**Background**

We sell pool equipment under our own name to dealers and DIY chains, who reopen our prices every year. Owners of private pools want a cleaner without a trailing cable. We need a cordless robotic pool cleaner that finds its own way over floor, walls and waterline, and that one person can lift out and empty.

**Goals**

- Clean for 3.5 hours on a charge, on the longest programme.
- Travel at 10 m/min or more, and climb walls to the waterline.
- Move at least 13 m³/h of water at full flow.
- Hold back silt of 60 µm and over. Take 2 litres of leaves, or 1 kg of wet debris, and empty without tools.
- Cost no more than €190 at the works.

**Constraints**

- 40,000 a year.
- At most 460 x 460 x 290 mm, to fit the dealers' shelf bays, and 9 kg dry.
- Lifted by hand while full of water: 160 N, level or nose up. Set down hard on one rear corner: 530 N.
- IP68, working to 3 m depth in chlorinated or salt water, and left in the sun between runs.
- No outside opening may admit the 5.6 mm child's finger probe (IEC 61032, probe 19) to moving blades. With the filter out, the distances of ISO 13857 apply.
- The owner can stop all drives by hand, even if the controller has hung.
- It charges from our standard 25.2 V, 3 A charger.
- The maker is a plastics moulder that assembles by hand. Its moulds have no unscrewing cores.

# The design

## What the brief comes down to

Wall climbing sets the layout. The robot must weigh little in water, be pressed on the wall, and drive with all of that pressure. Lifting and setting down size the handle and axles. The cost aim limits motors, seals and cells.

## Layout: pressed on by its own jet

An upright pump draws through a floor slot and a filter, and throws the water out through the deck. At 15 m³/h (0.00417 m³/s) through a 70 mm barrel, the thrust is 1000 x 0.00417² / 0.00385 = 4.5 N. Floats of 0.6 litre and a small ballast plate bring the weight in water to an estimated 2 N.

| Choice | Taken | Alternative, and why it loses |
|---|---|---|
| Running gear | Two tracks, steered by their difference in speed | Four wheels, front pair driven: half of 4.5 N at friction 0.7 holds 1.6 N, against 2 N |
| Brush drive | Gears from the track wheels | Own motor: another motor, driver and shaft seal |
| Dry parts | One box with three shaft seals and one lid joint | Separate pods: the same shaft seals, four enclosures, and cables between them |
| Filter place | Behind the box | On the box lid at z 122: the 146 mm basket and its 20 mm handle end at 288, with no room for a deck under 290 |

## Tracks, brushes and their torque

The wheels stand 280 mm apart. Each has 54 teeth of 7 mm pitch, so one turn moves the robot 378 mm. The track is moulded 8 mm shorter than its way round. With a 36.5 x 4 mm band of about 22 MPa, that gives 146 x 0.0085 x 22 = 27 N, without a tensioner. At the peak of 2.8 N m the track pulls 2.8 / 0.060 = 47 N, and the slack side still keeps about 4 N when new. TPU relaxes, so a worn-in track must be tested for jumping teeth, and moulded shorter if they do.

Each 37 mm gearmotor gives 0.55 N m. A 12-tooth pinion drives 36 teeth on the wheel: 1.65 N m, or about 1.45 after losses. The needs at one wheel are:

- weight: 1 N x 0.060 m = 0.06 N m
- brush: an estimated 0.25 N m x 3 = 0.75 N m

About 0.6 N m is left for track bending, bearings and drag. At peak the teeth carry 2.8 / 0.027 = 104 N, about 30 MPa at the pinion's root, where acetal yields near 65; the rated 1.45 N m gives 16, under a fatigue limit of some 25.

An 18-tooth transfer gear and a 12-tooth brush gear turn the brush the same way as the wheel, three times as fast. The fins move at twice track speed and sweep dirt back toward the inlet. They reach 1.5 mm past the floor, so one of them always bends and scrubs.

## Axles for a hard landing

The wheels run on replaceable wet sleeves over 24 mm tubes moulded on the chassis. At the rear, 530 N acts 22 mm from the pad: 530 x 22 / 920 = 13 MPa. The same knock on a front axle has a 29 mm lever and gives 17 MPa. ASA yields near 45 MPa. A landing on the rear track's outer edge has a 40 mm lever: 23 MPa, which the 0.8 mm fillet at the pad about doubles. Ribs spread the rear load over side wall, floor edge and rim.

## Pump, filter and fingers

The four-bladed propeller has 46 mm pitch and turns at 2,380 rpm. Its ideal flow is 1.83 m/s x 0.00344 m² = 22.6 m³/h, and I count on two thirds. The motor gives 0.18 N m, or 45 W.

Soft lips before and behind the inlet hang to 4 mm above the floor, while the tub stands at 14, so the suction stays near the dirt. Water passes a flap, then 180 µm mesh on a frame that lifts out, then 50 µm cloth. The coarse stage keeps leaves off the fine one.

Guards low in the grille leave gaps of about 5.4 mm. Seven bars across the tunnel leave slots under 8 mm, some 70 mm from the blades, for when the basket is out.

## Energy, box and wiring

The charger's 25.2 V means six cells in series. Three strings give 21.6 x 7.8 = 168 Wh. Full flow takes 65 W, so 3.5 h of it would need 228 Wh and two more strings, which the cost aim forbids. The pump is throttled on the floor instead, for a mean draw of 48 W; on walls it needs its full flow.

At 3 m the box sees 0.029 MPa. Its floor has 11.5 mm ribs at 36 mm pitch: 0.029 x 36 x 130² / 8 = 2.2 N m a rib, about 20 MPa at the rib's edge. The lid's ribs, up to 50 mm apart, see some 27; PC-ABS yields near 50.

Battery and motor leads stay inside. Four outside leads, for charging socket, lamps and two infrared sensors, end in M8 plugs on the box lid, so the box is closed and tested alone. The slide switch works reed contacts that cut the motor rail without the controller.

## Handle

The fingers pass under a bar 20 mm wide and 120 long behind the nose opening and hook up behind it. Webs at the opening's ends lead the lift into the inner wall. Six 4.2 mm screws join shell and chassis, 27 N each on average in a level lift.

## Materials and processes

At 40,000 a year moulds pay for themselves on nearly every piece.

| Pieces | Material | Process, and what it asks |
|---|---|---|
| Chassis, shell, panels, deck, lid, grille, covers | ASA, for sun | Injection moulding; draft, side slides for axles and handle |
| Wheels, gears | Acetal | Injection moulding; wheels parted on their ridge |
| Wheel and gear sleeves, bushes; wheel retainers | HDPE; PBT-GF30 | Injection moulding |
| Light guide, sensor windows | PC | Injection moulding |
| Brush sleeves | TPE | Injection moulding; four radial slides round the fins |
| Tracks | TPU | Moulded endless; staggered teeth |
| Box halves | PC-ABS | Injection moulding; one pin forms each motor's pilot, seal seat and bush seat |
| Propeller, hinge arms, brush support | PA6-GF30 | Injection moulding |
| Duct, brush cores | ABS | Injection moulding |
| Basket, its lid, coarse frame | PP | Injection moulding |
| Lips; flaps | Silicone | Pressed; die-cut |
| Motor brackets; ballast, clamp strips | Galvanised steel; stainless 316 | Stamped |
| Floats | Closed-cell foam | Expanded in a mould |

The charging cap is moulded with a plain hole and tapped, as the moulds can't unscrew a core. Motors, battery, seals, sealant, sensors, connectors and screws are bought.

## Assembly and service

1. Fit ballast, flaps, lips and brushes to the chassis.
2. Close and test the box, fit the propeller, lower the box in and dowel it with the two drive bushes.
3. Fit the side plates, whose screws end up behind the wheels, then sleeves, gears, wheels, tracks and covers.
4. Lay a bead of neutral silicone sealant along the duct's edges that meet tub and box, and screw the duct in. The bead, not in the model yet, fills gaps of 0.1 to 0.3 mm, which would draw unfiltered water from the tub; it is cut when the box has to come out. Build the top aside.
5. Drop in the basket. Hold the top above the chassis, plug in its leads, lower it and screw it on from below.

The owner lifts the lid and then the basket. Wheels and sleeves come off under the snap-on covers.

## Check against the brief

- **Size:** met, 417 x 412 x 259 mm over brushes, wheel covers and cap, against 460 x 460 x 290.
- **Mass:** met, 8.0 kg against 9.
- **3.5 h:** to be tested. 168 / 48 = 3.5 h, with no reserve for ageing cells, so the mean draw must come down; at full flow it runs 2.6 h.
- **10 m/min:** met by calculation, about 15 at nominal voltage and some 12 at the 18 V cut-off.
- **Climbing:** to be tested, and the weakest point. Holding 2 N with 4.5 N of thrust needs friction of 2 / 4.5 = 0.44, and 0.64 at the 18 V cut-off, where the thrust is 3.1 N. This sizes the floats: with 0.12 litre less foam the robot would weigh 3 N and need 0.67. A basket of wet sand would keep the robot off the wall. Only 4.5 x 0.7 - 2 = 1.15 N of sand can ride up, and 1 kg weighs about 5 N in water: will the buyer accept that more than 1.15 / 5 = 0.23 kg of wet sand keeps it on the floor? The trim that lets the nose rise needs a tank test too, and so does sinking in salt water: at the sea's strength the robot's 7.8 litres lift 7.8 x 0.025 x 9.81 = 1.9 N more, nearly all of the 2 N. For such water some 0.2 kg of extra steel ballast must be drawn.
- **Finding its way:** not shown; the sensors are there, the steering software has to be worked out and tried in pools.
- **13 m³/h:** to be tested; 15 expected, but 15 x 18 / 21.6 = 12.5 at the cut-off, so the pump motor needs a faster winding.
- **60 µm silt:** missed; the cloth holds 50 µm, but any gap over 0.06 mm lets silt past, and the model has no seals yet at the basket's foot, under its lid, and where that lid closes the duct. Silicone seals must go in at all three before release: three more parts. Their sections, what presses the basket on the seal at its foot, and how the slots over the lid's hooks are closed have to be worked out. **Leaves:** met, 96 x 188 x 121 mm = 2.2 litres above the inlet.
- **1 kg of debris, emptied without tools:** the basket lifts out by hand; its lid hooks are to be tested at that load.
- **160 N lift:** handle to be tested in both attitudes.
- **530 N:** axle tubes hold by calculation at mid-track, but reach yield at its outer edge: the fillet must grow, with the sleeve's chamfer, or the tube thicken; wheel and side wall to be tested.
- **IP68 at 3 m:** to be tested. Three shaft seals can wear; a leak probe reports water.
- **Sun and pool water:** ASA outside serves against the sun; ageing to be tested, above all of the acetal wheels and gears, which chlorine attacks and which may need another plastic. The battery's heat in the sun has to be measured.
- **Finger probe:** met as drawn, with only 0.2 mm to spare, so the mouldings must be gauged. **ISO 13857:** met as drawn by the tunnel bars; the widest slot is 7.9 mm against 8, so it must be gauged too.
- **Stop by hand:** met, by wire. **Charger:** met, 6 x 4.2 = 25.2 V, and 3 A through a 4 A plug.
- **€190:** not costed; quotes must be in before release. Geared brushes, one box and 18 cells serve it; 105 screws driven by hand work against it.

design.py (build123d, millimetres) builds the pieces and their assembly, and ends with product, the parts list, where each made piece names the folder of its shop programs. Its other words: bodies: what moves as one, the first standing still; joins: how the copies of a body hold; joints: a tree, each at 0 in the pose drawn; stops: copies that meet at the end of a range; couples: gears, screws, belts and cables; cables: drawn only; order: each copy with the way it comes from, and how far; show: about six seconds of the product at work; limbs: a latch, tab or flap that bends as part of its piece; yearly: how many are made in a year; spec: the ratings, loads, sizes and flows of such a product; drives: what moves each axis; tools: tool points with their payload. Part 1 of 3:

FILE: design.py
"""Cordless tracked pool cleaner. Nose toward -x, left side toward -y, floor at z = 0."""

from functools import cache
from math import acos, atan2, cos, degrees, hypot, pi, radians, sin, tan

from build123d import *


WALL, DRAFT, SEAM, PRESS, SLIP = 2.5, 0.6, 0.4, 0.09, 0.15
SIDES = (-1, 1)  # left, right
X, Y, Z = Vector(1, 0, 0), Vector(0, 1, 0), Vector(0, 0, 1)

# Thread-forming screws: thread, pilot hole, clearance hole, boss
ST29, ST35, ST42 = (2.9, 2.3, 3.2, 6), (3.5, 2.8, 3.8, 7.4), (4.2, 3.4, 4.6, 9)

# Tracks and wheels
WHEELBASE, AXLE_Z = 280, 65
FRONT_AXLE, REAR_AXLE = (-WHEELBASE / 2, AXLE_Z), (WHEELBASE / 2, AXLE_Z)
TRACK_Y, TRACK_W = 163.5, 36.5
TRACK_PITCH, WHEEL_TEETH = 7, 54
TRACK_TEETH = WHEEL_TEETH + 2 * WHEELBASE // TRACK_PITCH
BAND_IN, BAND_OUT, TOOTH_H, GUIDE_GAP = 58.2, 62.2, 4, 3.5  # the middle of the band lies on the pitch circle
TRACK_STRETCH = 8  # the track is moulded this much shorter than its way round the wheels, which tensions it with about 27 N
TRACK_SPAN = WHEELBASE - TRACK_STRETCH / 2
TOOTH_ROW = (TRACK_W - GUIDE_GAP) / 2
HUB_Y, HUB_L, WEB_Y, WEB_T, RIM_Y = 154.5, 31.5, 163, 3, 198
RIM_BORE, RIM_ROOT, RIDGE_W, SPOKES, COVER_LUG = 51.5, 53.9, 2.5, 6, (8, 2.4)
STUB_D, SLEEVE_D, SLEEVE_FLANGE, PLAY, PEG = 24, 28, 1.5, 0.3, (2.2, 1.4)
IDLER_OUT, IDLER_RIBS = 7, [(90, 60), (135, 52), (180, 42), (225, 52), (270, 47)]  # the idler stands on ribs: their angle and reach
COVER_R, COVER_TURN = 53, 19
PLATE_Y, PLATE_FACE, PLATE_HALF, PLATE_CREASE, PLATE_END = 198.5, 205, 53.5, 35, 60
STANDOFF_Y, PLATE_FOOT_Y, PLATE_LEG_W = 178, 156, 16
PLATE_SCREWS, PLATE_PEGS = [(s * 85.5, AXLE_Z) for s in SIDES], [(s * 50, AXLE_Z + dz) for s in SIDES for dz in (-30, 30)]

# Wet gears, module 1.5: pinion and brush gear 12 teeth, hub gear 36, transfer gear 18
MODULE, BACKLASH, GEAR_W, COLLAR = 1.5, 0.25, 7.8, 0.4
PINION_TEETH, HUB_TEETH, TRANSFER_TEETH, PINION_SHIFT = 12, 36, 18, 0.3
JOURNAL_D, BUSH_D, BUSH_KEY, TRANSFER_STUB, TRANSFER_SLEEVE, SQUARE = 11, 15, (1.2, 3), 12, 16, 8
DRIVE_BUSH_D, DRIVE_BUSH_L, BUSH_LIP = 18, 14, 1.8
PAD_Y = HUB_Y - SLEEVE_FLANGE - 0.2
STUB_L = HUB_Y + HUB_L + PLAY - PAD_Y
PINION_AT = (FRONT_AXLE[0] + MODULE * ((HUB_TEETH + PINION_TEETH) / 2 + PINION_SHIFT), AXLE_Z)

# Brushes
BRUSH_AT, BRUSH_ROOT, BRUSH_FINS, BRUSH_TURN = (-171, 39), 27, 12, 15
BRUSH_Y, BRUSH_L, BRUSH_R = 4, 141.5, 40.5  # the soft fins reach 1.5 past the floor, so that one of them always bends on it and scrubs
CORE_D, SLEEVE_GRIP, CENTRE_PIN = 48, 0.5, (6, 40)
SUPPORT_PEG_X, SUPPORT_PEG, SUPPORT_SCREW_X, SUPPORT_FOOT = -175, (5, 4), -159.5, 3
BRUSH_REACH = hypot(BRUSH_AT[0] - FRONT_AXLE[0], BRUSH_AT[1] - AXLE_Z)
TRANSFER_REACH = MODULE * (HUB_TEETH + TRANSFER_TEETH) / 2
TRANSFER_SPAN = MODULE * ((TRANSFER_TEETH + PINION_TEETH) / 2 + PINION_SHIFT)
TRANSFER_WAY = atan2(BRUSH_AT[1] - AXLE_Z, BRUSH_AT[0] - FRONT_AXLE[0]) + acos((BRUSH_REACH**2 + TRANSFER_REACH**2 - TRANSFER_SPAN**2) / (2 * BRUSH_REACH * TRANSFER_REACH))
TRANSFER_AT = (FRONT_AXLE[0] + TRANSFER_REACH * cos(TRANSFER_WAY), AXLE_Z + TRANSFER_REACH * sin(TRANSFER_WAY))

# Body, level by level: z, nose x, bow of the nose, half width in front, corner length, corner width, half width behind, tail x
BODY = [
    (56, -209, 5, 162.5, 14, 10, 162.5, 183),
    (80, -208.6, 6, 162.2, 25, 20, 162.2, 182.7),
    (100, -208.2, 7.5, 162, 45, 39, 162, 182.4),
    (118, -207, 9.5, 161.8, 64, 54, 161.5, 182),
    (126, -201, 9, 161.6, 69, 57, 160, 181),
    (134, -192, 6, 161.3, 73, 59, 157, 179),
    (143, -186, 5, 160.3, 75, 60, 151.5, 174),
    (160, -179.5, 5, 157, 76, 61, 148.5, 170),
    (186, -172, 5, 150, 73, 60, 146, 166),
    (212, -164.5, 5, 142, 68, 57, 139.5, 161),
    (240, -156.5, 5, 133, 64, 55, 132, 156),
]
TAIL_BOW, TAIL_CORNER = 2, 40
# Seam under deck and lid: x, z
EAVE = [(-215, 224), (-165, 224.8), (-120, 227), (-80, 230.5), (-39, 232), (10, 229), (55, 221.5), (95, 209.5), (125, 197), (150, 183.5), (175, 167), (205, 144)]
# Top of deck and lid: x, height on the centre line, at the edge of the hump, at its foot, at the side
ROOF = [(-190, 225, 223.5, 223, 222), (-160, 232.5, 230.5, 230, 228.5), (-120, 239, 235.5, 234.6, 232.5), (-75, 243.5, 239.8, 238.6, 236.5), (-39, 246, 243.5, 240.5, 238), (10, 246.5, 245, 237.5, 235.5),
        (55, 243, 241.5, 231, 228.5), (95, 234.5, 233, 221, 217), (125, 223.5, 222, 209, 204.5), (150, 208, 206, 196, 191), (175, 184, 182, 179, 175), (200, 158, 157, 156, 153)]
HUMP_Y, CROWN_APEX = 101, 500
# Seams and edges of the shell, seen from the side: x, z, radius
FRONT_SEAM = [(-230, 193), (-110, 181)]
SHOULDER_SEAM = [(-99.5, 157), (80, 133), (230, 133)]
PANEL_SEAM = [(-110.5, 205, 60), (-124, 245)]
CHEEK_Z, CHEEK_R = 66, 62
SKIRT = [(-199, CHEEK_Z), (-192, 99, 60), (-160, 128, 60), (-124, 140.5, 40), (80, 129), (230, 129)]
ARCH_HALF, ARCH_Z, ARCH_R = 150, 119, 50
HANDLE_TOP, HANDLE_FOOT, HANDLE_CROWN, HANDLE_R, TRIM_W = (120, 170.5), (98, 136.5), 177.5, 22, 4.2
POCKET_RIBS, POCKET_RIB_PITCH, POCKET_X, POCKET_HALF, POCKET_FALL = 5, 31, -123.5, 93, 20
ARCH_BEAD = (2.5, 0.8)
LAMPS, LAMP_PITCH, LAMP_Z, LAMP_D = 5, 18, 212, 4.4
SLOT_Z, KNOB_D, SWITCH_TRAVEL = 200, 10.4, 38
EYE_Y, EYE_Z, EYE_R, EYE_X = 85, 218.5, 8.3, -162
CORNER_VENT = [(131, 210, 0.6), (131.5, 190, 1.2), (141.5, 190, 1.2)]
BULGE_Y = 153
BULGE_FACE = [(-82, 183, 4), (140, 146, 4), (140, 176, 25), (85, 203, 150), (10, 220, 300), (-99, 225, 14)]
BULGE_BASE = [(-92, 165, 4), (157, 138, 4), (152, 178, 25), (100, 206, 150), (15, 227, 300), (-111, 229, 14)]
LOUVRES = [((-86, 218), (-78, 203)), ((-75, 217), (-65, 198)), ((-62, 215), (-49, 191))]
LID_SEAM_X, LID_GAP, TONGUE = -39, 1.2, (52, 22)
PUMP_X, GRILLE_R, GRILLE_Z, GRILLE_TILT = -75, 36, 244.8, 5
GRILLE_HEXAGONS, GUARD = (6.9, 20.6), (1.6, 5)  # across flats, halved; width and height of the guards low between them
PORT_X, PORT_Y, PORT_Z, PORT_D = -73, 107, 239, 36
CAP_D, CAP_H, PLUG_D = 26, 15, 30
CAP_THREAD, CAP_PITCH, CAP_TAPPED = 20, 1.5, 10.2  # M20 x 1.5, tapped in place of an unscrewing core
CAP_ENGAGED = 6  # the socket's thread ends before the tap's lead of 2.5 pitches begins
SOCKET_RIM, SOCKET_TAIL = CAP_H - 3.5, 34

# Inner wall of the shell behind the panels, and what hangs on it
TOWER_X, TOWER_Y, TOWER_Z, BRIDGE_Z, BRIDGE_END = -146, 123, 130, 222, -41
PANEL_SCREWS, GUIDE_SCREWS = [(s * 90, 193) for s in SIDES], [(s * 70, 203) for s in SIDES]
SHOULDER_SCREWS = [(-70, 170), (25, 188), (108, 163)]
SHELL_SCREWS, SHELL_FOOT_Z = [(x, s * 142) for x in (-76, 10, 100) for s in SIDES], 108
GUIDE_X, GUIDE_HALF, GUIDE_Z, GUIDE_EAR = -156, 50, (191, 218), 3
SLIDER_T, SLIDER_X, FRICTION_PAD, MAGNET = 2, GUIDE_X - 0.3, (14, 11, 2), (5, 3)  # the pad lies half sunk; the slot's collar holds it squeezed by a third
LAMP_BOARD, POTTING_T, LAMP_CABLE_Z, LAMP_WINDOW, EYE_CABLE_Z = (94, 21, 1.6), 4.7, 205.5, ((32, 212), (44, 212)), 213.5
GRIP_R, GRIP_Z, GRIP_HALF, POCKET_TOP, POCKET_T = 10, 172.5, 60, 207.5, 2.2
POCKET_SCREWS = [(-113, s * 62) for s in SIDES]
HANDLE_WEB_Y, HANDLE_WEB_Z, HANDLE_WEB_T = 126.5, 146, 2.4
SPRUE_AT, SPRUE_D = (-68, 53, 239.6), 4.4
HINGE_AT, HINGE_Y, HINGE_PIN, ARM_T, ARM_W, ARM_R = (-51.5, 238), 66, (3, 20), 5.4, 7, 25
DECK_SCREWS = [(x, s * y) for x, y in ((-128, 70), (-45, HINGE_Y - 10.5), (-45, HINGE_Y + 10.5)) for s in SIDES]
ARM_SCREWS, ARM_Z, ARM_FOOT, LID_SWING = (-12, 6), 234, 3.7, 105  # the open lid leans 9 degrees past its balance
LATCH_W, LATCH_Z, LATCH_BARB, LATCH_BEND = 20, 146, 1.9, 6
GRILLE_SCREW_Y, GRILLE_FOOT = 43, 229

# Chassis
TUB_WALL, TUB_Y, TUB_TAIL, FLOOR_Z, BAY_Y, HOOD_X, HOOD_Z = 2.8, 152, 174.5, 14, 148.5, -125, 85
TUB_FLOOR, TUB_HEEL = FLOOR_Z + TUB_WALL, 16
INLET_X, INLET = 70, (24, 150)
LIP_PITCH, LIP_L, LIP_Z, LIP_FOOT, LIP_STUDS, LIP_STUD = 48, 226, 4, (10, 2), (-100, -50, 0, 50, 100), 4  # a soft lip before and behind the inlet
DRAIN_X, DRAIN_Y, DRAIN, DRAIN_SCREW_X, DRAIN_PITCH = 130, 62, (16, 56), 110, 44
DRAIN_BAR, FLOOD_SLOTS, FLOOD_SLOT = 2.5, [(x, s * 126) for x in (-40, 55, 125) for s in SIDES], (36, 7)
BALLAST, BALLAST_X, BALLAST_PITCH = (46, 54, 3), 124, 34  # brings the robot's weight in water to about 2 N, less than half the jet's thrust
FLOAT_END, NOSE_FLOAT, FOAM_DRAFT = 85, (41, 184, 37), 1.5  # the floats lie forward and leave that weight on the tail, so that the nose rises at a wall

# Sealed box
BOX_X, BOX_Y, BOX_R, BOX_WALL = (-121, 14), 114, 11, 3.2
BOX_FOOT, BOX_Z, BOX_SPLIT, BOX_TOP, FLANGE_W, FLANGE_T = 22, 32, 100, 122, 11.5, 4.2
BOX_FLOOR, BOX_CEILING = BOX_Z + BOX_WALL, BOX_TOP - BOX_WALL
BOX_RIB, FLOOR_RIBS, CEILING_RIBS = 11.5, (-72, -36, 0, 36, 72), (-92, -48, 48, 98)
CORD, GROOVE = 3, (3.8, 2.4)
BOX_FEET = [(x, s * 55) for x in (-94, -8) for s in SIDES]
BOX_SCREWS = [(x, y) for x in (BOX_X[0] - 7.2, BOX_X[1] + 7.2) for y in (-100, -50, 0, 50, 100)] + [(x, s * (BOX_Y + 7.2)) for x in (-84, -48, -12) for s in SIDES]
MOTOR_Y, MOTOR_D, MOTOR_OFFSET, MOTOR_PCD, MOTOR_SHAFT = 105.5, 37, 7, 31, 39  # 37 mm spur gearhead, M3 face holes
MOTOR_BOSS, MOTOR_BOSS_L, MOTOR_HOLE, MOTOR_L, MOTOR_FLAT = 12, 6, 3.3, 77, 20
BRACKET_T, BRACKET_Z, BRACKET_SCREWS = 1.5, 43.5, (33, (8, 26))
DRIVE_SEAL, PUMP_SEAL, SEAL_GRIP = (6, 16, 7), (8, 19, 7), 0.2
PILOT_Y, SEAL_Y, NOSE_Y, NOSE_D = MOTOR_Y + BRACKET_T + 0.4, MOTOR_Y + MOTOR_BOSS_L + 0.5, 147.5, 23  # one core pin forms the seats of gearhead, seal and bush
BATTERY_X, PACK, PACK_PLAY = -26, (69, 173, 38), 0.5  # 9 x 2 cells of size 18650 at their largest, with strips, protection board and sleeve
PACK_Z, PACK_RIBS = BOX_FLOOR + 4, (-20, 0, 20)  # it stands on ribs, over the water that the probe reports
PROBE_AT, PROBE_Z, PROBE_GAP = (-106, 0), BOX_FLOOR + 8, 0.5
TRAY_Z, TRAY_POSTS = PACK_Z + PACK[2] + 3, [(BATTERY_X + dx, s * 98) for dx in (-24, 24) for s in SIDES]
BOARD, BOARD_Y, BOARD_Z, BOARD_HOLES = (64, 88, 1.6), 46, TRAY_Z + 7.5, (56, 80)
DRIVE_PLUGS = {"battery": (0, -36), "charger": (18, 36.5), "pump": (0, 6), "link": (-5.5, 37), "left motor": (-26.5, -19), "right motor": (-26.5, 15)}  # from the middle of each board
MAIN_PLUGS = {"link": (-5.5, -28), "lamps": (-4, 18), "left eye": (14, 34), "right eye": (-3, 34), "depth": (22, -16), "leak": (-10, -37)}
PUMP_D, PUMP_Z, PUMP_L, PUMP_EARS, PUMP_EAR_T = 52, 105, 64, 34, 3
PUMP_TOP = PUMP_Z + PUMP_L + BOX_WALL
IMPELLER_Z, IMPELLER_R, BLADES, DUCT_R, DUCT_Z, DUCT_POSTS = 192, 33.8, 4, 35, 186, 46
BOX_SOCKETS = {"lamps": (-26, 73), "right eye": (-2, 85), "charger": (-2, 61), "left eye": (-2, -79)}  # M8 connectors to IEC 61076-2-104
BULKHEAD, SOCKET_H, SOCKET_L, LEAD_PLUG, LEAD_HOLE, CABLE_D = 10, 6, 13, (10, 30), 11, 3.6
DEPTH_AT = (-26, -66)

# Filter basket, the well that it stands in, and the tunnel from the well to the pump
BASKET_X, BASKET_Y, BASKET_Z, BASKET_WALL, BASKET_DRAFT, BASKET_RIM = (38, 150), 102, (22, 168), 2, 1, 4
CHIMNEY_Z, MESH_T, WINDOW_Z, FLAP_Y = 44, 0.5, (38, 142), 40
FINE_T, FINE_LAND, FRAME_INSET, FRAME_WALL, FRAME_TOP = 0.4, 6, 5.5, 1.6, BASKET_Z[1] - 3.2  # the coarse frame stands inside the fine cloth
BASKET_MIDDLE = sum(BASKET_X) / 2
WELL_X, WELL_Y, WELL_R, WELL_Z = (25.2, 160.5), 116.5, 16, BASKET_Z[1] - 0.1
TUNNEL_X, TUNNEL_Y, TUNNEL_Z, SILL_Y = (-119.6, WELL_X[0] + 1.2), 45.8, BOX_SPLIT + FLANGE_T + 0.2, 39
MOUTH_X, GUARD_BARS, GUARD_PITCH, GUARD_W, GUARD_DEPTH = TUNNEL_X[1] - 0.55, 7, 10, 3, 10  # slots of 8 at most, to ISO 13857


# ---- Plain shapes that the features are made of


def block(x0, x1, y0, y1, z0, z1):
    return Solid.make_box(abs(x1 - x0), abs(y1 - y0), abs(z1 - z0), Plane((min(x0, x1), min(y0, y1), min(z0, z1))))


def rod(at, way, d, length, draft=0.0):
    """A round that starts at a point and narrows along its way by the draft."""
    plane = Plane(at, z_dir=way)
    return Solid.make_cone(d / 2, d / 2 - length * tan(radians(draft)), length, plane) if draft else Solid.make_cylinder(d / 2, length, plane)


def outline(corners, inset=0.0):
    """A closed wire through corners (u, v) or (u, v, radius), moved inward by inset."""
    points = [Vector(c[0], c[1]) for c in corners]
    sense = 1 if sum(a.cross(b).Z for a, b in zip(points, points[1:] + points[:1])) > 0 else -1
    turns = []
    for k, (p, corner) in enumerate(zip(points, corners)):
        a, b = (p - points[k - 1]).normalized(), (points[(k + 1) % len(points)] - p).normalized()
        p = p + Z.cross(a + b) * (sense * inset / (1 + a.dot(b)))
        bend = atan2(a.cross(b).Z, a.dot(b))
        if len(corner) > 2:
            r = max(corner[2] - inset * (1 if bend * sense > 0 else -1), 0.3)
            run = r * tan(abs(bend) / 2)
            turns.append((p - a * run, p + (b - a).normalized() * (r / cos(bend / 2) - r), p + b * run))
        else:
            turns.append((p,))
    edges = []
    for turn, following in zip(turns, turns[1:] + turns[:1]):
        edges += [Edge.make_three_point_arc(*turn)] if len(turn) > 1 else []
        edges.append(Edge.make_line(turn[-1], following[0]))
    return Wire(edges)


def prism(plane, corners, length, draft=0.0, inset=0.0):
    """An outline drawn out along the plane's normal (against it, if length is negative), narrowing by the draft."""
    start = plane * outline(corners, inset)
    if not draft:
        return Solid.extrude(Face(start), plane.z_dir * length)
    return Solid.make_loft([start, plane.offset(length) * outline(corners, inset + abs(length) * tan(radians(draft)))], ruled=True)


def oblong(u0, u1, v0, v1, r=0):
    return [(u, v, r) if r else (u, v) for u, v in ((u0, v0), (u1, v0), (u1, v1), (u0, v1))]


def centred(u, v, length, width, r=0):
    return oblong(u - length / 2, u + length / 2, v - width / 2, v + width / 2, r)


def slot(a, b, width):
    """Corners of a round-ended slot between two centres."""
    along = (Vector(*b) - Vector(*a)).normalized() * (width / 2)
    points = [Vector(*c) + along * i + Z.cross(along) * j for c, i, j in ((a, -1, -1), (b, 1, -1), (b, 1, 1), (a, -1, 1))]
    return [(p.X, p.Y, 0.47 * width) for p in points]


def level(z):
    return Plane.XY.offset(z)


def flank(y):
    """The plane at y, with x and z as its coordinates; its normal points to -y."""
    return Plane.XZ.offset(-y)


def across(corners, inset=0.0, half=230):
    """A side outline drawn out over the width."""
    return prism(flank(half), corners, 2 * half, inset=inset)


def turned(profile, at=(0, 0, 0)):
    """A profile (r, z) or (r, z, radius) revolved about an upright axis."""
    return Solid.revolve(Face(Plane.XZ * outline(profile)), 360, Axis.Z).moved(Pos(*at))


def polar(r, angle, centre=(0, 0)):
    return centre[0] + r * cos(radians(angle)), centre[1] + r * sin(radians(angle))


def around(count, r, centre=(0, 0), start=0):
    return [polar(r, start + 360 * k / count, centre) for k in range(count)]


def spun(shape, count, start=0):
    return [shape.rotate(Axis.Z, start + 360 * k / count) for k in range(count)]


def both_sides(*shapes):
    return [*shapes, *(shape.mirror(Plane.XZ) for shape in shapes)]


def between(rows, value):
    """The row at value, on curves that pass through the rows and never overshoot them."""
    rates = [[(v - u) / (b[0] - a[0]) for u, v in zip(a, b)] for a, b in zip(rows, rows[1:])]
    slopes = [rates[0], *([2 * p * q / (p + q) if p * q > 0 else 0 for p, q in zip(a, b)] for a, b in zip(rates, rates[1:])), rates[-1]]
    k = min(max(sum(row[0] <= value for row in rows) - 1, 0), len(rows) - 2)
    h = rows[k + 1][0] - rows[k][0]
    t = (value - rows[k][0]) / h
    return [(1 + 2 * t) * (1 - t) ** 2 * a + t * (1 - t) ** 2 * h * p + t * t * (3 - 2 * t) * b + t * t * (t - 1) * h * q for a, b, p, q in zip(rows[k], rows[k + 1], slopes[k], slopes[k + 1])]


def steepness(rows, value):
    """For each column, how much thicker than a wall its cut is at that row."""
    return [hypot(1, (b - a) / 4) for a, b in zip(between(rows, value - 2), between(rows, value + 2))]


def gear_outline(teeth, shift=0.0):
    """Involute teeth of 20 degrees, the first along x."""
    pitch = MODULE * teeth / 2
    base, root, tip = pitch * cos(radians(20)), pitch - MODULE * (1.25 - shift), pitch + MODULE * (1 + shift)
    involute = lambda r: tan(acos(base / r)) - acos(base / r)
    half = lambda r: degrees((MODULE * (pi / 2 + 2 * shift * tan(radians(20))) - BACKLASH / 2) / (2 * pitch) + involute(pitch) - involute(max(r, base)))
    edges, radii = [], (root, base, (base + tip) / 2, tip)
    for k in range(teeth):
        rising, falling = ([polar(r, 360 * k / teeth + way * half(r)) for r in radii] for way in (-1, 1))
        edges += [Edge.make_line(*rising[:2]), Edge.make_three_point_arc(*rising[1:]), Edge.make_line(rising[3], falling[3]), Edge.make_three_point_arc(*falling[:0:-1]),
                  Edge.make_line(falling[1], falling[0]), Edge.make_line(falling[0], polar(root, 360 * (k + 1) / teeth - half(root)))]
    return Face(Wire(edges))


def flatted(at, d, flat, length, taper=0.0):
    """An upright shaft end or bore with one flat; its round is wider at the foot by taper a side, its flat has no draft."""
    def section(z, grow):
        r, x = d / 2 + grow, flat - d / 2
        ends = [(x, k * (r * r - x * x) ** 0.5, z) for k in (1, -1)]
        return Wire([Edge.make_three_point_arc(ends[0], (-r, 0, z), ends[1]), Edge.make_line(ends[1], ends[0])])
    body = Solid.make_loft([section(0, taper), section(length, 0)], ruled=True) if taper else Solid.extrude(Face(section(0, 0)), Z * length)
    return body.moved(Pos(*at))


def post(x, y, top, foot, screw):
    """A drafted screw boss between its free end and its foot."""
    return rod((x, y, top), Z * (foot - top), screw[3], abs(foot - top), -DRAFT)


def pilot(at, way, screw, depth):
    """The cored hole for a thread-forming screw, with its lead-in."""
    r = screw[1] / 2
    return Plane(at, z_dir=way) * turned([(0, -0.5), (r + 0.5, -0.5), (r + 0.5, 0), (r + 0.05, 0.6), (r + 0.05 - depth * tan(radians(DRAFT)), depth), (0, depth)])


# ---- The skin, from which shell, panels, deck and lid are cut


def body_ring(z, inset=0.0):
    """The eight curves round the body at a level, as lists of their control points."""
    _, nose, bow, front, long, wide, rear, tail = between(BODY, z)
    k = steepness(BODY, z)
    nose, front, rear, tail = nose + inset * k[1], front - inset * k[3], rear - inset * k[6], tail - inset * k[7]
    long, wide, corner = long - inset / 2, wide - inset / 2, TAIL_CORNER - inset
    b, c = Vector(nose + bow, front - wide, z), Vector(nose + bow + long, front, z)
    d, e = Vector(tail - TAIL_BOW - corner, rear, z), Vector(tail - TAIL_BOW, rear - corner, z)
    beak, waist, stern = Vector(nose - bow, 0, z), Vector((c.X + d.X) / 2, front, z), Vector(tail + TAIL_BOW, 0, z)
    on = lambda p, q, run: p + (p - q).normalized() * run
    side = [[b, on(b, beak, 0.62 * wide), on(c, waist, 0.62 * long), c], [c, waist, d], [d, on(d, waist, 0.55 * corner), on(e, stern, 0.55 * corner), e]]
    flip = lambda p: Vector(p.X, -p.Y, p.Z)
    return [[flip(b), beak, b], *side, [e, stern, flip(e)], *([flip(p) for p in curve[::-1]] for curve in side[::-1])]


@cache
def skin(inset=0.0):
    levels = [BODY[0][0] + (BODY[-1][0] - BODY[0][0]) * k / 23 for k in range(24)]
    return Solid.make_loft([Wire([Edge.make_bezier(*curve) for curve in body_ring(z, inset)]) for z in levels])


def nose_x(y, z):
    """Where the front face lies."""
    start, beak, _ = body_ring(z)[0]
    return start.X + (beak.X - start.X) / 2 * (1 - (y / start.Y) ** 2)


@cache
def under_eave(rise=0.0):
    top = Edge.make_spline([(x, z + rise) for x, z in EAVE])
    corners = [top @ 1, (EAVE[-1][0], 0), (EAVE[0][0], 0), top @ 0]
    return Solid.extrude(flank(230) * Face(Wire([top, *(Edge.make_line(a, b) for a, b in zip(corners, corners[1:]))])), Y * -460)


@cache
def crown(inset=0.0):
    """The cone that rises from the eave and bevels the rim of deck and lid."""
    apex, curves = Vector(0, 0, CROWN_APEX), [[] for _ in range(8)]
    for k, curve in enumerate(curves):
        for step in range(7):
            p = Vector(0, 0, BRIDGE_Z)
            for _ in range(6):
                p = Edge.make_bezier(*body_ring(between(EAVE, p.X)[1])[k]).position_at(step / 6)
            curve.append(p)
    curves = [[*curve[:-1], following[0]] for curve, following in zip(curves, curves[1:] + curves[:1])]
    on_cone = lambda p, z: apex + (p - apex) * ((CROWN_APEX - z) / (CROWN_APEX - p.Z)) - Z * 2 * inset
    return Solid.make_loft([Wire([Edge.make_spline([on_cone(p, z) for p in curve], parameters=list(range(7))) for curve in curves]) for z in (150, 275)], ruled=True)


@cache
def roof(inset=0.0):
    sections = []
    for k in range(17):
        x = ROOF[0][0] + (ROOF[-1][0] - ROOF[0][0]) * k / 16
        _, middle, edge, foot, side = (z - inset * s for z, s in zip(between(ROOF, x), steepness(ROOF, x)))
        lean = inset / 3
        half = [(45, middle), (HUMP_Y - 16 - lean, edge + 1), (HUMP_Y - 4 - lean, edge), (HUMP_Y + 4 - lean, foot), (HUMP_Y + 14 - lean, foot - 0.6), (140, side), (185, side - 10)]
        poles = [(x, -y, z) for y, z in half[::-1]] + [(x, y, z) for y, z in half]
        top = Edge.make_bspline(poles, [0] * 3 + list(range(len(poles) - 2)) + [len(poles) - 3] * 3, 3)
        corners = [poles[-1], (x, 185, 120), (x, -185, 120), poles[0]]
        sections.append(Wire([top, *(Edge.make_line(a, b) for a, b in zip(corners, corners[1:]))]))
    return Solid.make_loft(sections)


@cache
def dome(inset=0.0):
    return roof(inset) & crown(inset)


def deck_zone(inset=0.0):
    """In plan: the deck, with its tongue behind the grille."""
    half, reach = TONGUE
    edge = [(LID_SEAM_X, half, 6), (LID_SEAM_X + reach, half - 16, 34)]
    return prism(level(150), [(-230, -200), (LID_SEAM_X, -200), *((x, -y, r) for x, y, r in edge), *edge[::-1], (LID_SEAM_X, 200), (-230, 200)], 120, inset=inset)


def below_seams(inset=0.0):
    return across([(-230, 20), *FRONT_SEAM, *SHOULDER_SEAM, (230, 20)], inset)


def seam_z(x):
    """Height of the ledge that the shoulder panels stand on."""
    (x0, z0), (x1, z1) = SHOULDER_SEAM[:2]
    return z0 + (z1 - z0) * (min(x, x1) - x0) / (x1 - x0)


def tower(inset=0.0):
    corners = [(TOWER_X, 101, 8), (TOWER_X + 36, TOWER_Y, 8), (230, TOWER_Y)]
    return prism(level(TOWER_Z - 10), [*corners, *((c[0], -c[1], *c[2:]) for c in corners[::-1])], 130, DRAFT, inset - 10 * tan(radians(DRAFT)))


def tower_lean(z, inset=0.0):
    """How far a face of the inner wall lies inside its foot."""
    return inset + (z - TOWER_Z) * tan(radians(DRAFT))


def shell_body(inset=0.0):
    """The shell as a solid: the skin up to the panel seams, the inner wall above them."""
    top = across([(-230, BRIDGE_Z - inset), (BRIDGE_END - inset, BRIDGE_Z - inset), (BRIDGE_END - inset, 260), (-230, 260)])
    return skin(inset) & below_seams(inset).fuse(tower(inset).cut(top))


def arch(grow=0.0):
    return prism(Plane.YZ.offset(-235), [(-ARCH_HALF, 0), (ARCH_HALF, 0), (ARCH_HALF - 1.5, ARCH_Z - 7, ARCH_R), (0, ARCH_Z + 1, 1500), (1.5 - ARCH_HALF, ARCH_Z - 7, ARCH_R)], 85, inset=-grow)


def shell_openings(grow=0.0):
    """What is cut from the shell's lower edge: the brush arch and the room for the tracks."""
    return [arch(grow), block(-235, 0, -230, 230, 0, CHEEK_Z + grow), *both_sides(prism(flank(230), [(-199, 0), *SKIRT, (230, 0)], 85, inset=-grow)), block(-150, 230, -230, 230, 0, SKIRT[-1][1] + grow).cut(block(-151, 90, -231, 231, -1, 200))]


def handle_outline(top=None):
    """The handle opening seen from the front; with top, its sides run on upward."""
    (y1, z1), (y0, z0) = HANDLE_TOP, HANDLE_FOOT
    lower = [(-y0, z0, HANDLE_R), (y0, z0, HANDLE_R)]
    return [(-y1, top), (-y1, z1), *lower, (y1, z1), (y1, top)] if top else [(-y1, z1, 1.5), *lower, (y1, z1, 1.5), (0, HANDLE_CROWN, 1500)]


def shell_ports(grow=0.0):
    """Holes through the shell's walls, by the side that they are cored from."""
    rounds = [(y, z, ST35[2]) for y, z in PANEL_SCREWS + GUIDE_SCREWS] + [(s * EYE_Y, EYE_CABLE_Z, LEAD_HOLE) for s in SIDES]
    window = prism(Plane.YZ.offset(-260), slot(*LAMP_WINDOW, LEAD_HOLE), 260 + TOWER_X + 6, inset=-grow)
    handle = prism(Plane.YZ.offset(-260), handle_outline(), 112, inset=-grow).cut(block(TOWER_X - 2 * GRIP_R, 0, -GRIP_HALF - 3, GRIP_HALF + 3, 100, 200))
    ports = {"-X": [handle, window, *(rod((-260, y, z), X, d + 2 * grow, 260 + TOWER_X + 6) for y, z, d in rounds)],
             "+X": [prism(Plane.YZ.offset(260), centred(0, LATCH_Z + 2, LATCH_W + 2, 7, 1), -92, inset=-grow)]}
    for s, name in zip(SIDES, ("-Y", "+Y")):
        ports[name] = [rod((x, s * 230, z), Y * -s, ST35[2] + 2 * grow, 230 - TOWER_Y + 6) for x, z in SHOULDER_SCREWS]
    return ports


def eye_outline(y, top):
    return [(y - EYE_R, top), (y - EYE_R, EYE_Z - EYE_R, EYE_R - 0.2), (y + EYE_R, EYE_Z - EYE_R, EYE_R - 0.2), (y + EYE_R, top)]


def lamp_places():
    return [(k - (LAMPS - 1) / 2) * LAMP_PITCH for k in range(LAMPS)]


def front_zone(inset=0.0):
    return across([FRONT_SEAM[0], (*FRONT_SEAM[1], 6), *PANEL_SEAM, (-230, 245)], inset)


def shoulder_zone(inset=0.0):
    corners = [*PANEL_SEAM[::-1], FRONT_SEAM[1], (*SHOULDER_SEAM[0], 6), *SHOULDER_SEAM[1:], (230, 245)]
    return prism(flank(-TOWER_Y - inset), corners, 80, inset=inset)


def bulge(inset=0.0):
    """The raised field of the left shoulder panel, with its bevelled edges."""
    return Solid.make_loft([flank(-130) * outline(BULGE_BASE, inset * 1.25), flank(inset - BULGE_Y) * outline(BULGE_FACE, inset * 0.8)], ruled=True)


def shoulder_body(inset=0.0):
    return skin(inset).fuse(bulge(inset))


# ---- Shell, panels, deck and lid


def leg_gussets(x, y):
    """They spread the pull of a leg along the ledge and to the inner wall."""
    top = lambda dx: seam_z(x + dx) - 1.2
    along = prism(flank(y + 1), [(x - 20, top(-20)), (x - 20, top(-20) - 3), (x, top(0) - 19), (x + 20, top(20) - 3), (x + 20, top(20))], 2)
    inward = prism(Plane.YZ.offset(x - 1), [(TOWER_Y - 1.5, top(0)), (TOWER_Y - 1.5, top(0) - 5), (y, top(0) - 19), (y, top(0))], 2)
    return along & prism(level(top(0) + 5), centred(x, y, 44, 1.9), -26, DRAFT), inward & prism(level(top(0) + 5), centred(x, y - 10, 1.9, 30), -26, DRAFT)


def grip(inset=0.0, top=184.5):
    """The round bar behind the handle's lip. The fingers pass under it and hook up behind the inner wall."""
    back = lambda z: TOWER_X + tower_lean(z, WALL) - 0.1
    front, r = back(GRIP_Z) - 2 * GRIP_R, GRIP_R - 0.3
    section = [(front - 0.3, top + inset), (front, GRIP_Z, r), (back(GRIP_Z), GRIP_Z, r), (back(GRIP_Z) + 0.25, top + inset)]
    return across(section, inset) & prism(level(190), centred(front, 0, 60, 2 * GRIP_HALF), -20, 1, inset)


def make_shell():
    with BuildPart() as shell:
        add(shell_body().cut(shell_body(WALL)))
        add((arch(ARCH_BEAD[0]) & skin(-ARCH_BEAD[1])).cut(skin(WALL / 2)))
        add(under_eave(), mode=Mode.INTERSECT)
        add(shell_openings(), mode=Mode.SUBTRACT)
        add([port for ports in shell_ports().values() for port in ports], mode=Mode.SUBTRACT)
        # The grip, hollow from above and drained, and bosses for the handle pocket
        add([grip(), *(post(x, y, POCKET_TOP, BRIDGE_Z - 1, ST35) for x, y in POCKET_SCREWS)])
        drains = [rod((TOWER_X + WALL - GRIP_R + 0.4, s * (GRIP_HALF - 7), GRIP_Z - 1), Z, 4, 5) for s in SIDES]
        add([grip(WALL, 189), *drains, *(pilot((x, y, POCKET_TOP), Z, ST35, 12) for x, y in POCKET_SCREWS)], mode=Mode.SUBTRACT)
        # A web at each end of the handle's opening leads the lift from the skin into the inner wall
        add([prism(level(190), centred(-140, s * HANDLE_WEB_Y, 84, HANDLE_WEB_T), HANDLE_WEB_Z - 190, DRAFT) & shell_body(WALL / 2) for s in SIDES])
        # Legs for the chassis screws, cored from above
        add([post(x, y, SHELL_FOOT_Z, seam_z(x) - 1.2, ST42) for x, y in SHELL_SCREWS])
        add(both_sides(*(gusset for x, y in SHELL_SCREWS if y > 0 for gusset in leg_gussets(x, y))))
        add([pilot((x, y, SHELL_FOOT_Z), Z, ST42, 14) for x, y in SHELL_SCREWS] + [rod((x, y, SHELL_FOOT_Z + 16), Z, 4.4, 40, -DRAFT) for x, y in SHELL_SCREWS], mode=Mode.SUBTRACT)
        # Cradles for the hinge pins
        cradles = [s * HINGE_Y + dy for s in SIDES for dy in (-ARM_T / 2 - 1.9, ARM_T / 2 + 1.9)]
        lugs = [s * HINGE_Y + k * (HINGE_PIN[1] / 2 + 1.3) for s in SIDES for k in (-1, 1)]
        add([prism(level(BRIDGE_Z - 1), centred(HINGE_AT[0], y, *size), HINGE_AT[1] + 2.5 - BRIDGE_Z, DRAFT) for places, size in ((cradles, (13, 2.8)), (lugs, (5, 2.4))) for y in places])
        add([prism(flank(s * HINGE_Y + 8), [(HINGE_AT[0] + k * (1.6 + up / 60), HINGE_AT[1] - 1.55 + up, *([] if up else [1.4])) for k, up in ((-1, 6), (-1, 0), (1, 0), (1, 6))], 16) for s in SIDES], mode=Mode.SUBTRACT)
        add(rod(SPRUE_AT, -Z, SPRUE_D, SPRUE_AT[2] - BRIDGE_Z + 1, -1))  # the stub of the sprue stays under the deck
        # Openings of the bridge: duct, socket, deck screws, hinge arms
        with BuildSketch(level(BRIDGE_Z - WALL - 0.5)):
            with Locations((PUMP_X, 0)):
                Circle(DUCT_R + 4)
                with Locations((DUCT_R, 0)):
                    Rectangle(20, 44)
            with Locations((PORT_X, PORT_Y)):
                Circle(9.5)
            with Locations(*DECK_SCREWS):
                Circle(ST35[2] / 2)
            with Locations(*[(BRIDGE_END - 8, s * HINGE_Y) for s in SIDES]):
                Rectangle(36, ARM_T + 0.8)
        extrude(amount=WALL + 1, mode=Mode.SUBTRACT)
    return shell.part


def front_panel_holes(grow=0.0):
    start = Plane.YZ.offset(-190)
    holes = [rod((-190, y, LAMP_Z), X, LAMP_D + 0.2 + 2 * grow, 34) for y in lamp_places()]
    holes.append(prism(start, slot((-SWITCH_TRAVEL / 2, SLOT_Z), (SWITCH_TRAVEL / 2, SLOT_Z), KNOB_D + 1.2), 34, DRAFT, -grow))
    bevel = Plane((nose_x(0, SLOT_Z) - 1, 0, SLOT_Z), Y, (1, 0, (nose_x(0, SLOT_Z - 5) - nose_x(0, SLOT_Z + 5)) / 10))
    holes.append(prism(bevel, slot((-SWITCH_TRAVEL / 2, 0), (SWITCH_TRAVEL / 2, 0), KNOB_D + 6), 2.6, 45, -grow))
    holes += [prism(start, eye_outline(s * EYE_Y, 240), 46, DRAFT, -0.7 - grow) for s in SIDES]
    return holes + both_sides(prism(start, CORNER_VENT, 75, DRAFT, -0.5 - grow))


def make_front_panel():
    back = lambda z: TOWER_X + tower_lean(z)
    with BuildPart() as panel:
        add(skin().cut(skin(WALL)) & front_zone(SEAM))
        # Collars of the switch slot and the sensor windows, and screw bosses
        collar = prism(Plane.YZ.offset(SLIDER_X - SLIDER_T - 0.05), slot((-SWITCH_TRAVEL / 2, SLOT_Z), (SWITCH_TRAVEL / 2, SLOT_Z), KNOB_D + 3.8), -16, -DRAFT)
        eyes = [prism(Plane.YZ.offset(back(EYE_Z) - 2.2), eye_outline(s * EYE_Y, 223), -20, -DRAFT, -1.8) for s in SIDES]
        ends = [(back(z), y, z) for y, z in PANEL_SCREWS] + [(back(z) - GUIDE_EAR, y, z) for y, z in GUIDE_SCREWS]
        add([part & skin(WALL / 2) for part in (collar, *eyes, *(rod(at, -X, ST35[3], 30, -DRAFT) for at in ends))])
        add(under_eave(), mode=Mode.INTERSECT)
        add([pilot(at, -X, ST35, at[0] - nose_x(at[1], at[2]) - 4) for at in ends] + front_panel_holes(), mode=Mode.SUBTRACT)
    return panel.part


def shoulder_louvres(grow=0.0):
    return [prism(flank(-BULGE_Y - 5), slot(a, b, 3), -9, inset=-grow) for a, b in LOUVRES]


@cache
def make_left_shoulder():
    ends = [(x, tower_lean(z) - TOWER_Y, z) for x, z in SHOULDER_SCREWS]
    with BuildPart() as panel:
        add((shoulder_body() & shoulder_zone(SEAM)).cut(shoulder_body(WALL)))
        add(under_eave(), mode=Mode.INTERSECT)
        add([rod(at, -Y, ST35[3], 40, -DRAFT) & shoulder_body(WALL / 2) for at in ends])
        add([pilot(at, -Y, ST35, at[1] + BULGE_Y - 3.5) for at in ends] + shoulder_louvres(), mode=Mode.SUBTRACT)
    return panel.part


def make_right_shoulder():
    with BuildPart() as panel:
        add(make_left_shoulder())
        mirror(about=Plane.XZ, mode=Mode.REPLACE)
    return panel.part


@cache
def top_cover():
    """Deck and lid as one wall."""
    return dome().cut(dome(WALL)).cut(under_eave(SEAM))


def make_deck():
    ports = [(PORT_X, s * PORT_Y) for s in SIDES]
    with BuildPart() as deck:
        add(top_cover() & deck_zone())
        # Flat seats for the charging socket and the plug
        add([rod((x, y, PORT_Z), -Z, PORT_D, 2.6, -3) for x, y in ports] + [rod((x, y, PORT_Z - 2.5), -Z, PORT_D, 2.5, 3) for x, y in ports])
        add([rod((x, y, PORT_Z), Z, PORT_D - 0.4, 6, -20) for x, y in ports] + [rod((x, y, PORT_Z - WALL), -Z, PORT_D - 5, 6, -3) for x, y in ports], mode=Mode.SUBTRACT)
        # Screw bosses, and pads that keep the hinge pins in and stop the open lid
        bosses = [(x, y, BRIDGE_Z, ST35) for x, y in DECK_SCREWS] + [(PUMP_X, s * GRILLE_SCREW_Y, GRILLE_FOOT + 2, ST29) for s in SIDES]
        keepers = [prism(level(HINGE_AT[1] + 1.7), centred(HINGE_AT[0], s * HINGE_Y + dy, 10, 1.8), 10, -DRAFT) for s in SIDES for dy in (-ARM_T / 2 - 1.9, ARM_T / 2 + 1.9)]
        stops = [prism(level(HINGE_AT[1] + ARM_W / 2), centred(LID_SEAM_X - 5, s * HINGE_Y, 6, 16), 10, -DRAFT) for s in SIDES]
        add([part & roof(WALL / 2) for part in (*(post(x, y, z, 252, screw) for x, y, z, screw in bosses), *keepers, *stops)])
        add([pilot((x, y, z), Z, screw, between(ROOF, x)[2] - z - 0.6) for x, y, z, screw in bosses], mode=Mode.SUBTRACT)
        add([rod((PUMP_X, 0, 225), Z, 2 * GRILLE_R + 0.6, 30), rod((*ports[0], 225), Z, 24, 30), rod((*ports[1], 225), Z, 16.4, 30)], mode=Mode.SUBTRACT)
    return deck.part


def tail_x(z):
    return between(BODY, z)[7]


def latch_profile():
    """The lid's latch, seen from the side: a tab behind the tail with a barb that enters its window."""
    top, catch = 174, LATCH_Z + 5.2
    inner = lambda z: tail_x(z) + 0.6
    return [(inner(top) - 3.4, top + 1.6), (inner(top - 2.4), top - 2.4), (inner(catch), catch), (inner(catch) - LATCH_BARB, catch), (inner(catch) - LATCH_BARB + 0.2, catch - 1), (inner(LATCH_Z), LATCH_Z), (inner(LATCH_Z - 8) + 3, LATCH_Z - 8),
            (inner(LATCH_Z - 8) + 5, LATCH_Z - 7.2), (inner(LATCH_Z) + 2.2, LATCH_Z + 0.6), (inner(top) + 2, top), (inner(top) - 2.4, top + 3.2)]


def make_lid():
    bosses = [(x, s * HINGE_Y) for x in ARM_SCREWS for s in SIDES]
    with BuildPart() as lid:
        add(top_cover().cut(deck_zone(-LID_GAP)))
        # Bosses for the hinge arms, ribs, and the latch
        ribs = [prism(level(between(ROOF, x)[2] - 9), centred(x, 0, 1.3, 176), 20, -DRAFT) for x in (30, 70)]
        add([part & roof(WALL / 2) for part in (*(post(x, y, ARM_Z, 255, ST29) for x, y in bosses), *ribs)])
        add([pilot((x, y, ARM_Z), Z, ST29, 9) for x, y in bosses], mode=Mode.SUBTRACT)
        add(across(latch_profile(), half=LATCH_W / 2))
    return lid.part


def make_handle_trim():
    start = Plane.YZ.offset(-145)
    with BuildPart() as trim:
        add((prism(start, handle_outline(), -55, 1, -0.15) & skin(-1.5)).cut(skin(5.7)))
        add((prism(start, handle_outline(HANDLE_TOP[1] + 2.2), -55, 1, -3.2) & skin(WALL + 0.2)).cut(skin(5.7), across([(-210, HANDLE_TOP[1]), (-140, HANDLE_TOP[1] + 2.4), (-140, 200), (-210, 200)])))  # flange behind the shell
        add(prism(start, handle_outline(200), -55, -1, TRIM_W + 0.65), mode=Mode.SUBTRACT)
    return trim.part


def pocket_body(inset=0.0):
    """It follows the trim, then narrows to its back wall, and its floor falls inward; inset 0 is its hollow."""
    (y1, z1), (y0, z0), start = HANDLE_TOP, HANDLE_FOOT, -176

    def section(x):
        drop = max(x - start, 0) * tan(radians(POCKET_FALL))
        side = [(y0 - drop * (y1 - y0) / (z1 - z0), z0 - drop, HANDLE_R), (y1, z1), (y1 + 1, 220)]
        return Plane.YZ.offset(x) * outline([*side, *((-y, *rest) for y, *rest in side[::-1])], TRIM_W + 0.6 + inset)

    plan = [(-200, y1 + 4), (-160, y1 + 4), (POCKET_X, POCKET_HALF, 4)]
    return Solid.make_loft([section(x) for x in (-195, start, -115)], ruled=True) & prism(level(215), [*plan, *((x, -y, *r) for x, y, *r in plan[::-1])], -110, DRAFT, inset)


def over_pocket(grow=0.0):
    """Its sides end under the shell's ledge; its back wall rises behind the fingers."""
    ledge = FRONT_SEAM[1][1] - 2
    return across([(-230, ledge), (POCKET_X - 6, ledge), (POCKET_X - 3, POCKET_TOP), (-80, POCKET_TOP), (-80, 240), (-230, 240)], -grow)


def make_handle_pocket():
    ribs = [(k - (POCKET_RIBS - 1) / 2) * POCKET_RIB_PITCH for k in range(POCKET_RIBS)]
    with BuildPart() as pocket:
        add(pocket_body(-POCKET_T) & skin(5.9))
        add([pocket_body(), over_pocket()], mode=Mode.SUBTRACT)
        add([prism(level(118), oblong(POCKET_X - 3.6, POCKET_X + 1, y - 1.1, y + 1.1), 50, DRAFT) & pocket_body(-POCKET_T / 2) for y in ribs])
        # Ears for its screws, on gussets, and slots that drain it
        for x, y in POCKET_SCREWS:
            add(prism(level(POCKET_TOP), oblong(POCKET_X + 0.5, x + 5.5, y - 8, y + 8, 1), -POCKET_T, 1))
            add([prism(flank(y + dy + 0.8), [(POCKET_X + 0.5, POCKET_TOP - 1), (x + 3, POCKET_TOP - 1), (POCKET_X + 0.5, POCKET_TOP - 15)], 1.6) & prism(level(POCKET_TOP), centred(x, y + dy, 30, 1.6), -16, DRAFT) for dy in (-6, 6)])
        slots = [prism(level(110), centred(POCKET_X - 3.4, y + POCKET_RIB_PITCH / 2, 4, 20, 1.5), 16, -1) for y in ribs[:-1]]
        add(slots + [rod((x, y, POCKET_TOP), -Z, ST35[2], POCKET_T) for x, y in POCKET_SCREWS], mode=Mode.SUBTRACT)
    return pocket.part


def hexagon_rib(apothem, width, height):
    corners = around(6, apothem / cos(radians(30)), start=30)
    return prism(level(0), corners, height, DRAFT, -width / 2).cut(prism(level(0), corners, height, -DRAFT, width / 2))


def make_grille():
    """About the pump's axis, its foot at z = 0."""
    height, (hub, ring), (width, low) = GRILLE_Z - GRILLE_FOOT, GRILLE_HEXAGONS, GUARD
    with BuildPart() as grille:
        add(turned([(GRILLE_R - 2.8, 0), (GRILLE_R + 0.15, 0), (GRILLE_R - 0.15, 20), (GRILLE_R - 2.5, 20)]))
        add([hexagon_rib(apothem, 2.3, 20) for apothem in (hub, ring)])
        for r0, r1, start in ((hub, ring, 0), (ring / cos(radians(30)), GRILLE_R - 1.5, 30)):
            add(spun(prism(level(0), oblong(r0, r1, -0.9, 0.9), 20, DRAFT), 6, start))
        # Guards low in its openings leave no gap for a child's finger, the 5.6 mm probe 19 of IEC 61032
        outer = (ring + GRILLE_R - 1.6) / 2
        add([hexagon_rib((hub + ring) / 2, width, low), prism(level(0), centred(0, 0, 2 * hub, width), low, DRAFT), turned([(outer - width / 2, 0), (outer + width / 2, 0), (outer + width / 2 - 0.1, low), (outer - width / 2 + 0.1, low)])])
        split(bisect_by=Plane((0, 0, height), z_dir=(-sin(radians(GRILLE_TILT)), 0, cos(radians(GRILLE_TILT)))), keep=Keep.BOTTOM)
        with BuildSketch():  # ears
            SlotCenterToCenter(2 * GRILLE_SCREW_Y, 9, rotation=90)
            Circle(GRILLE_R - 1.5, mode=Mode.SUBTRACT)
            with Locations((0, GRILLE_SCREW_Y), (0, -GRILLE_SCREW_Y)):
                Circle(ST29[2] / 2, mode=Mode.SUBTRACT)
        extrude(amount=2)
    return grille.part

def cap_moulding():
    core = (CAP_THREAD - CAP_PITCH) / 2
    with BuildPart() as cap:
        add(turned([(core + 0.07, 0), (CAP_D / 2 - 0.4, 0), (CAP_D / 2 - 0.6, CAP_H, 1.2), (3.6, CAP_H), (3.4, CAP_H + 3, 0.8), (0, CAP_H + 3), (0, CAP_H + 1), (1.6, CAP_H + 1), (1.7, CAP_H - 2.4), (core - 0.07, CAP_H - 2.4)]))
        add(spun(prism(level(0), oblong(CAP_D / 2 - 1.6, CAP_D / 2 + 0.7, -1.1, 1.1, 0.6), CAP_H - 1.2, 1), 12))
    return cap.part


def make_charging_cap():
    with BuildPart() as cap:
        add(cap_moulding())
        add(rod((0, 0, 0), Z, CAP_THREAD, CAP_TAPPED), mode=Mode.SUBTRACT)
    return cap.part


def make_deck_plug():
    with BuildPart() as plug:
        add(turned([(0, 2.4), (PLUG_D / 2 - 1.5, 2.4), (PLUG_D / 2, 1), (PLUG_D / 2, 0), (11.85, 0), (11.85, -WALL - 0.1), (12.45, -WALL - 0.1), (12.45, -WALL - 0.5), (11.6, -WALL - 3), (10.6, -WALL - 3), (10.4, 0.4), (0, 0.4)]))
        with BuildSketch(level(-1)):  # air vents
            with PolarLocations(6, 3, 90):
                Circle(1.3)
        extrude(amount=5, mode=Mode.SUBTRACT)
    return plug.part


def make_sensor_window():
    """Along x, its back at x = 0."""
    length = TOWER_X + tower_lean(EYE_Z - EYE_R) - 0.1 - EYE_X
    shape = [(y, z - EYE_Z, *r) for y, z, *r in eye_outline(0, 225.2)]
    with BuildPart() as window:
        add(prism(Plane.YZ, shape, 3.5 - length, DRAFT))
        add(rod((-2, 0, -0.8), -X, 14.9, length - 2, DRAFT))
        fillet(window.faces().sort_by(Axis.X)[0].edges(), 1.5)
        add(prism(Plane.YZ, shape, -2, inset=-1.8).cut(block(-3, 1, -12, 12, 5, 12)))
        add(rod((0, 0, -0.8), -X, 12.3, length - 2, DRAFT), mode=Mode.SUBTRACT)
    return window.part


def make_slider():
    """Along x, the back of its plate at x = 0."""
    reach, sunk = SLIDER_X - nose_x(0, SLOT_Z) + 1.5, FRICTION_PAD[2] / 2
    with BuildPart() as slider:
        with BuildSketch(Plane.YZ):
            RectangleRounded(2 * SWITCH_TRAVEL + KNOB_D + 4, KNOB_D + 4, 2)
        extrude(amount=-SLIDER_T)
        add(rod((-SLIDER_T, 0, 0), -X, KNOB_D, reach - SLIDER_T, DRAFT))
        fillet(slider.faces().sort_by(Axis.X)[0].edges(), 1.5)
        # Seats of the friction pad and the magnet
        add([prism(Plane.YZ, centred(0, 0, *FRICTION_PAD[:2], 2), -sunk, inset=-0.2), rod((-sunk, 0, 0), -X, MAGNET[0] + 0.1, MAGNET[1]), rod((0, 0, 0), -X, 4.3, reach - 2.2, DRAFT)], mode=Mode.SUBTRACT)
    return slider.part


def make_friction_pad():
    """Foam that rubs on the light guide and keeps the slider where it is set."""
    with BuildPart() as pad:
        with BuildSketch():
            RectangleRounded(*FRICTION_PAD[:2], 2)
        extrude(amount=FRICTION_PAD[2])
    return pad.part


def make_light_guide():
    z0, z1 = GUIDE_Z
    back = TOWER_X + tower_lean(GUIDE_SCREWS[0][1])
    with BuildPart() as guide:
        # Tray for the lamp board, rails for the slider, ears
        add(prism(Plane.YZ.offset(back - 0.3), oblong(-GUIDE_HALF, GUIDE_HALF, z0, z1, 3), GUIDE_X - back + 0.3, 1))
        add([prism(Plane.YZ.offset(GUIDE_X), centred(0, SLOT_Z + k * (KNOB_D / 2 + 2.9), 2 * GUIDE_HALF - 8, 1.3), -SLIDER_T) for k in (-1, 1)])
        add([prism(Plane.YZ.offset(back), oblong(*sorted((s * (GUIDE_HALF - 2), y + s * 6)), z - 8, z + 8, 1.5), -GUIDE_EAR, 1) for s, (y, z) in zip(SIDES, GUIDE_SCREWS)])
        add([rod((GUIDE_X, y, LAMP_Z), -X, LAMP_D, GUIDE_X - nose_x(y, LAMP_Z), DRAFT) for y in lamp_places()])
        middle = (z0 + z1) / 2
        add([prism(Plane.YZ.offset(GUIDE_X + 4), centred(0, middle, LAMP_BOARD[0] + 0.6, LAMP_BOARD[1] + 0.6, 1.3), 9, -1), prism(Plane.YZ.offset(GUIDE_X + 1.6), centred(0, middle, LAMP_BOARD[0] - 1.6, LAMP_BOARD[1] - 1.6, 1), 2.4),
             *(rod((GUIDE_X, y, z), X, ST35[2], 20) for y, z in GUIDE_SCREWS)], mode=Mode.SUBTRACT)
    return guide.part


def make_hinge_arm():
    """About its pin, which lies along y."""
    foot, lean = ARM_Z - HINGE_AT[1], LID_SWING - 90
    with BuildPart() as arm:
        with BuildSketch(Plane.XZ):
            Circle(ARM_R)
            Circle(ARM_R - ARM_W, mode=Mode.SUBTRACT)
            add(Face(outline([(0, foot), polar(10, -90 - lean), polar(40, -90 - lean), (30, -40), (30, foot)])), mode=Mode.INTERSECT)
            add(Face(outline([(-ARM_W / 2, 0), (-ARM_W / 2, -ARM_R, 3), (0, -ARM_R), (ARM_W / 2, 3 - ARM_R), (ARM_W / 2, 0)])), rotation=-lean)
            Circle(ARM_W / 2)
            Circle((HINGE_PIN[0] - PRESS) / 2, mode=Mode.SUBTRACT)
        extrude(amount=ARM_T / 2, both=True)
        add(across(oblong(ARM_R - ARM_W + 1, ARM_SCREWS[1] - HINGE_AT[0] + 6, foot - ARM_FOOT, foot), half=5))
        add(across([(ARM_R - 3, foot - 2), (ARM_R + 11, foot - 2), (ARM_R + 11, foot - ARM_FOOT - 0.8), (ARM_R - 5, foot - 9)], half=ARM_T / 2))
        add([rod((x - HINGE_AT[0], 0, foot - ARM_FOOT), Z, ST29[2], ARM_FOOT) for x in ARM_SCREWS], mode=Mode.SUBTRACT)
    return arm.part


def make_float():
    """Closed-cell foam on the two front bosses of a shoulder panel, lying about y = 0."""
    corners = [(-82, 161, 6), (FLOAT_END, 148, 6), (FLOAT_END, 198, 6), (-82, 214, 6)]
    with BuildPart() as foam:
        add([prism(flank(0), corners, way * 10, FOAM_DRAFT) for way in (-1, 1)])
        add([rod((x, 0, z), Y * way, ST35[3] - 0.2, 10, -FOAM_DRAFT) for x, z in SHOULDER_SCREWS[:2] for way in (-1, 1)], mode=Mode.SUBTRACT)
    return foam.part


def make_nose_float():
    """Closed-cell foam on the hood, pressed on the boss of the brush support and kept there by the handle pocket; its foot at z = 0."""
    length, width, height = NOSE_FLOAT
    with BuildPart() as foam:
        with BuildSketch():
            RectangleRounded(length, width, 6)
        extrude(amount=height, taper=FOAM_DRAFT)
        fillet(foam.faces().sort_by(Axis.Z)[-1].edges(), 3)
        add(rod((0, 0, 0), Z, ST35[3], height, FOAM_DRAFT), mode=Mode.SUBTRACT)
        # Room for the support's peg, which comes through the hood
        add(prism(level(0), centred(SUPPORT_PEG_X - SUPPORT_SCREW_X - 4, 0, 18, 10, 3), 3, FOAM_DRAFT), mode=Mode.SUBTRACT)
    return foam.part


# ---- Running gear. Round pieces are built along z, which points outward from the chassis


def track_places(count):
    """Places at even steps along the free track's pitch line, each on the centre of a bend or on the line between them, y pointing out."""
    half_turn, places = WHEEL_TEETH * TRACK_PITCH / 2, []
    for k in range(count):
        lap, run = divmod(k * TRACK_TEETH * TRACK_PITCH / count, WHEELBASE + half_turn)
        places.append(Rot(0, 0, 180 * lap) * Pos((min(run / WHEELBASE, 1) - 0.5) * TRACK_SPAN, 0) * Rot(0, 0, 180 + 180 * max(run - WHEELBASE, 0) / half_turn))
    return places


def track_teeth(row, z0, z1, grow=0.0):
    """The inner (0) or outer (1) row. They are staggered by half a pitch, so that each half of the mould reaches through one row."""
    tooth = prism(level(z0), [(-1.6, BAND_IN + 0.3), (-1, BAND_IN - TOOTH_H), (1, BAND_IN - TOOTH_H), (1.6, BAND_IN + 0.3)], z1 - z0, inset=-grow)
    return [tooth.moved(place) for place in track_places(2 * TRACK_TEETH)[row::2]]


def make_track():
    lug = Solid.make_loft([Plane.XZ.offset(-r) * outline(oblong(-w, w, end, TRACK_W - end)) for r, w, end in ((BAND_OUT - 0.4, 3.7, 0.3), (AXLE_Z, 2.2, 2.2))], ruled=True)
    with BuildPart() as track:
        with BuildSketch():
            SlotCenterToCenter(TRACK_SPAN, 2 * BAND_OUT)
            SlotCenterToCenter(TRACK_SPAN, 2 * BAND_IN, mode=Mode.SUBTRACT)
        extrude(amount=TRACK_W)
        add([lug.moved(place) for place in track_places(TRACK_TEETH // 2)])
        add(track_teeth(0, 0, TOOTH_ROW) + track_teeth(1, TRACK_W - TOOTH_ROW, TRACK_W))
    return track.part


def lug_windows(grow=0.0):
    """They run from the web to the back of each lug that holds the cover, so that the lugs draw straight."""
    foot, top = WEB_Y - HUB_Y - 1, RIM_Y - HUB_Y - COVER_LUG[1]
    reach = turned([(0, foot), (RIM_BORE + 0.65 + grow, foot), (RIM_BORE + 0.35 + grow, top + grow), (0, top + grow)])
    return spun(prism(level(top + 1), oblong(RIM_BORE - 4.5, RIM_BORE + 2, -COVER_LUG[0] / 2 - 0.3, COVER_LUG[0] / 2 + 0.3), foot - top - 1, -DRAFT, -grow) & reach, SPOKES, 180 / SPOKES)
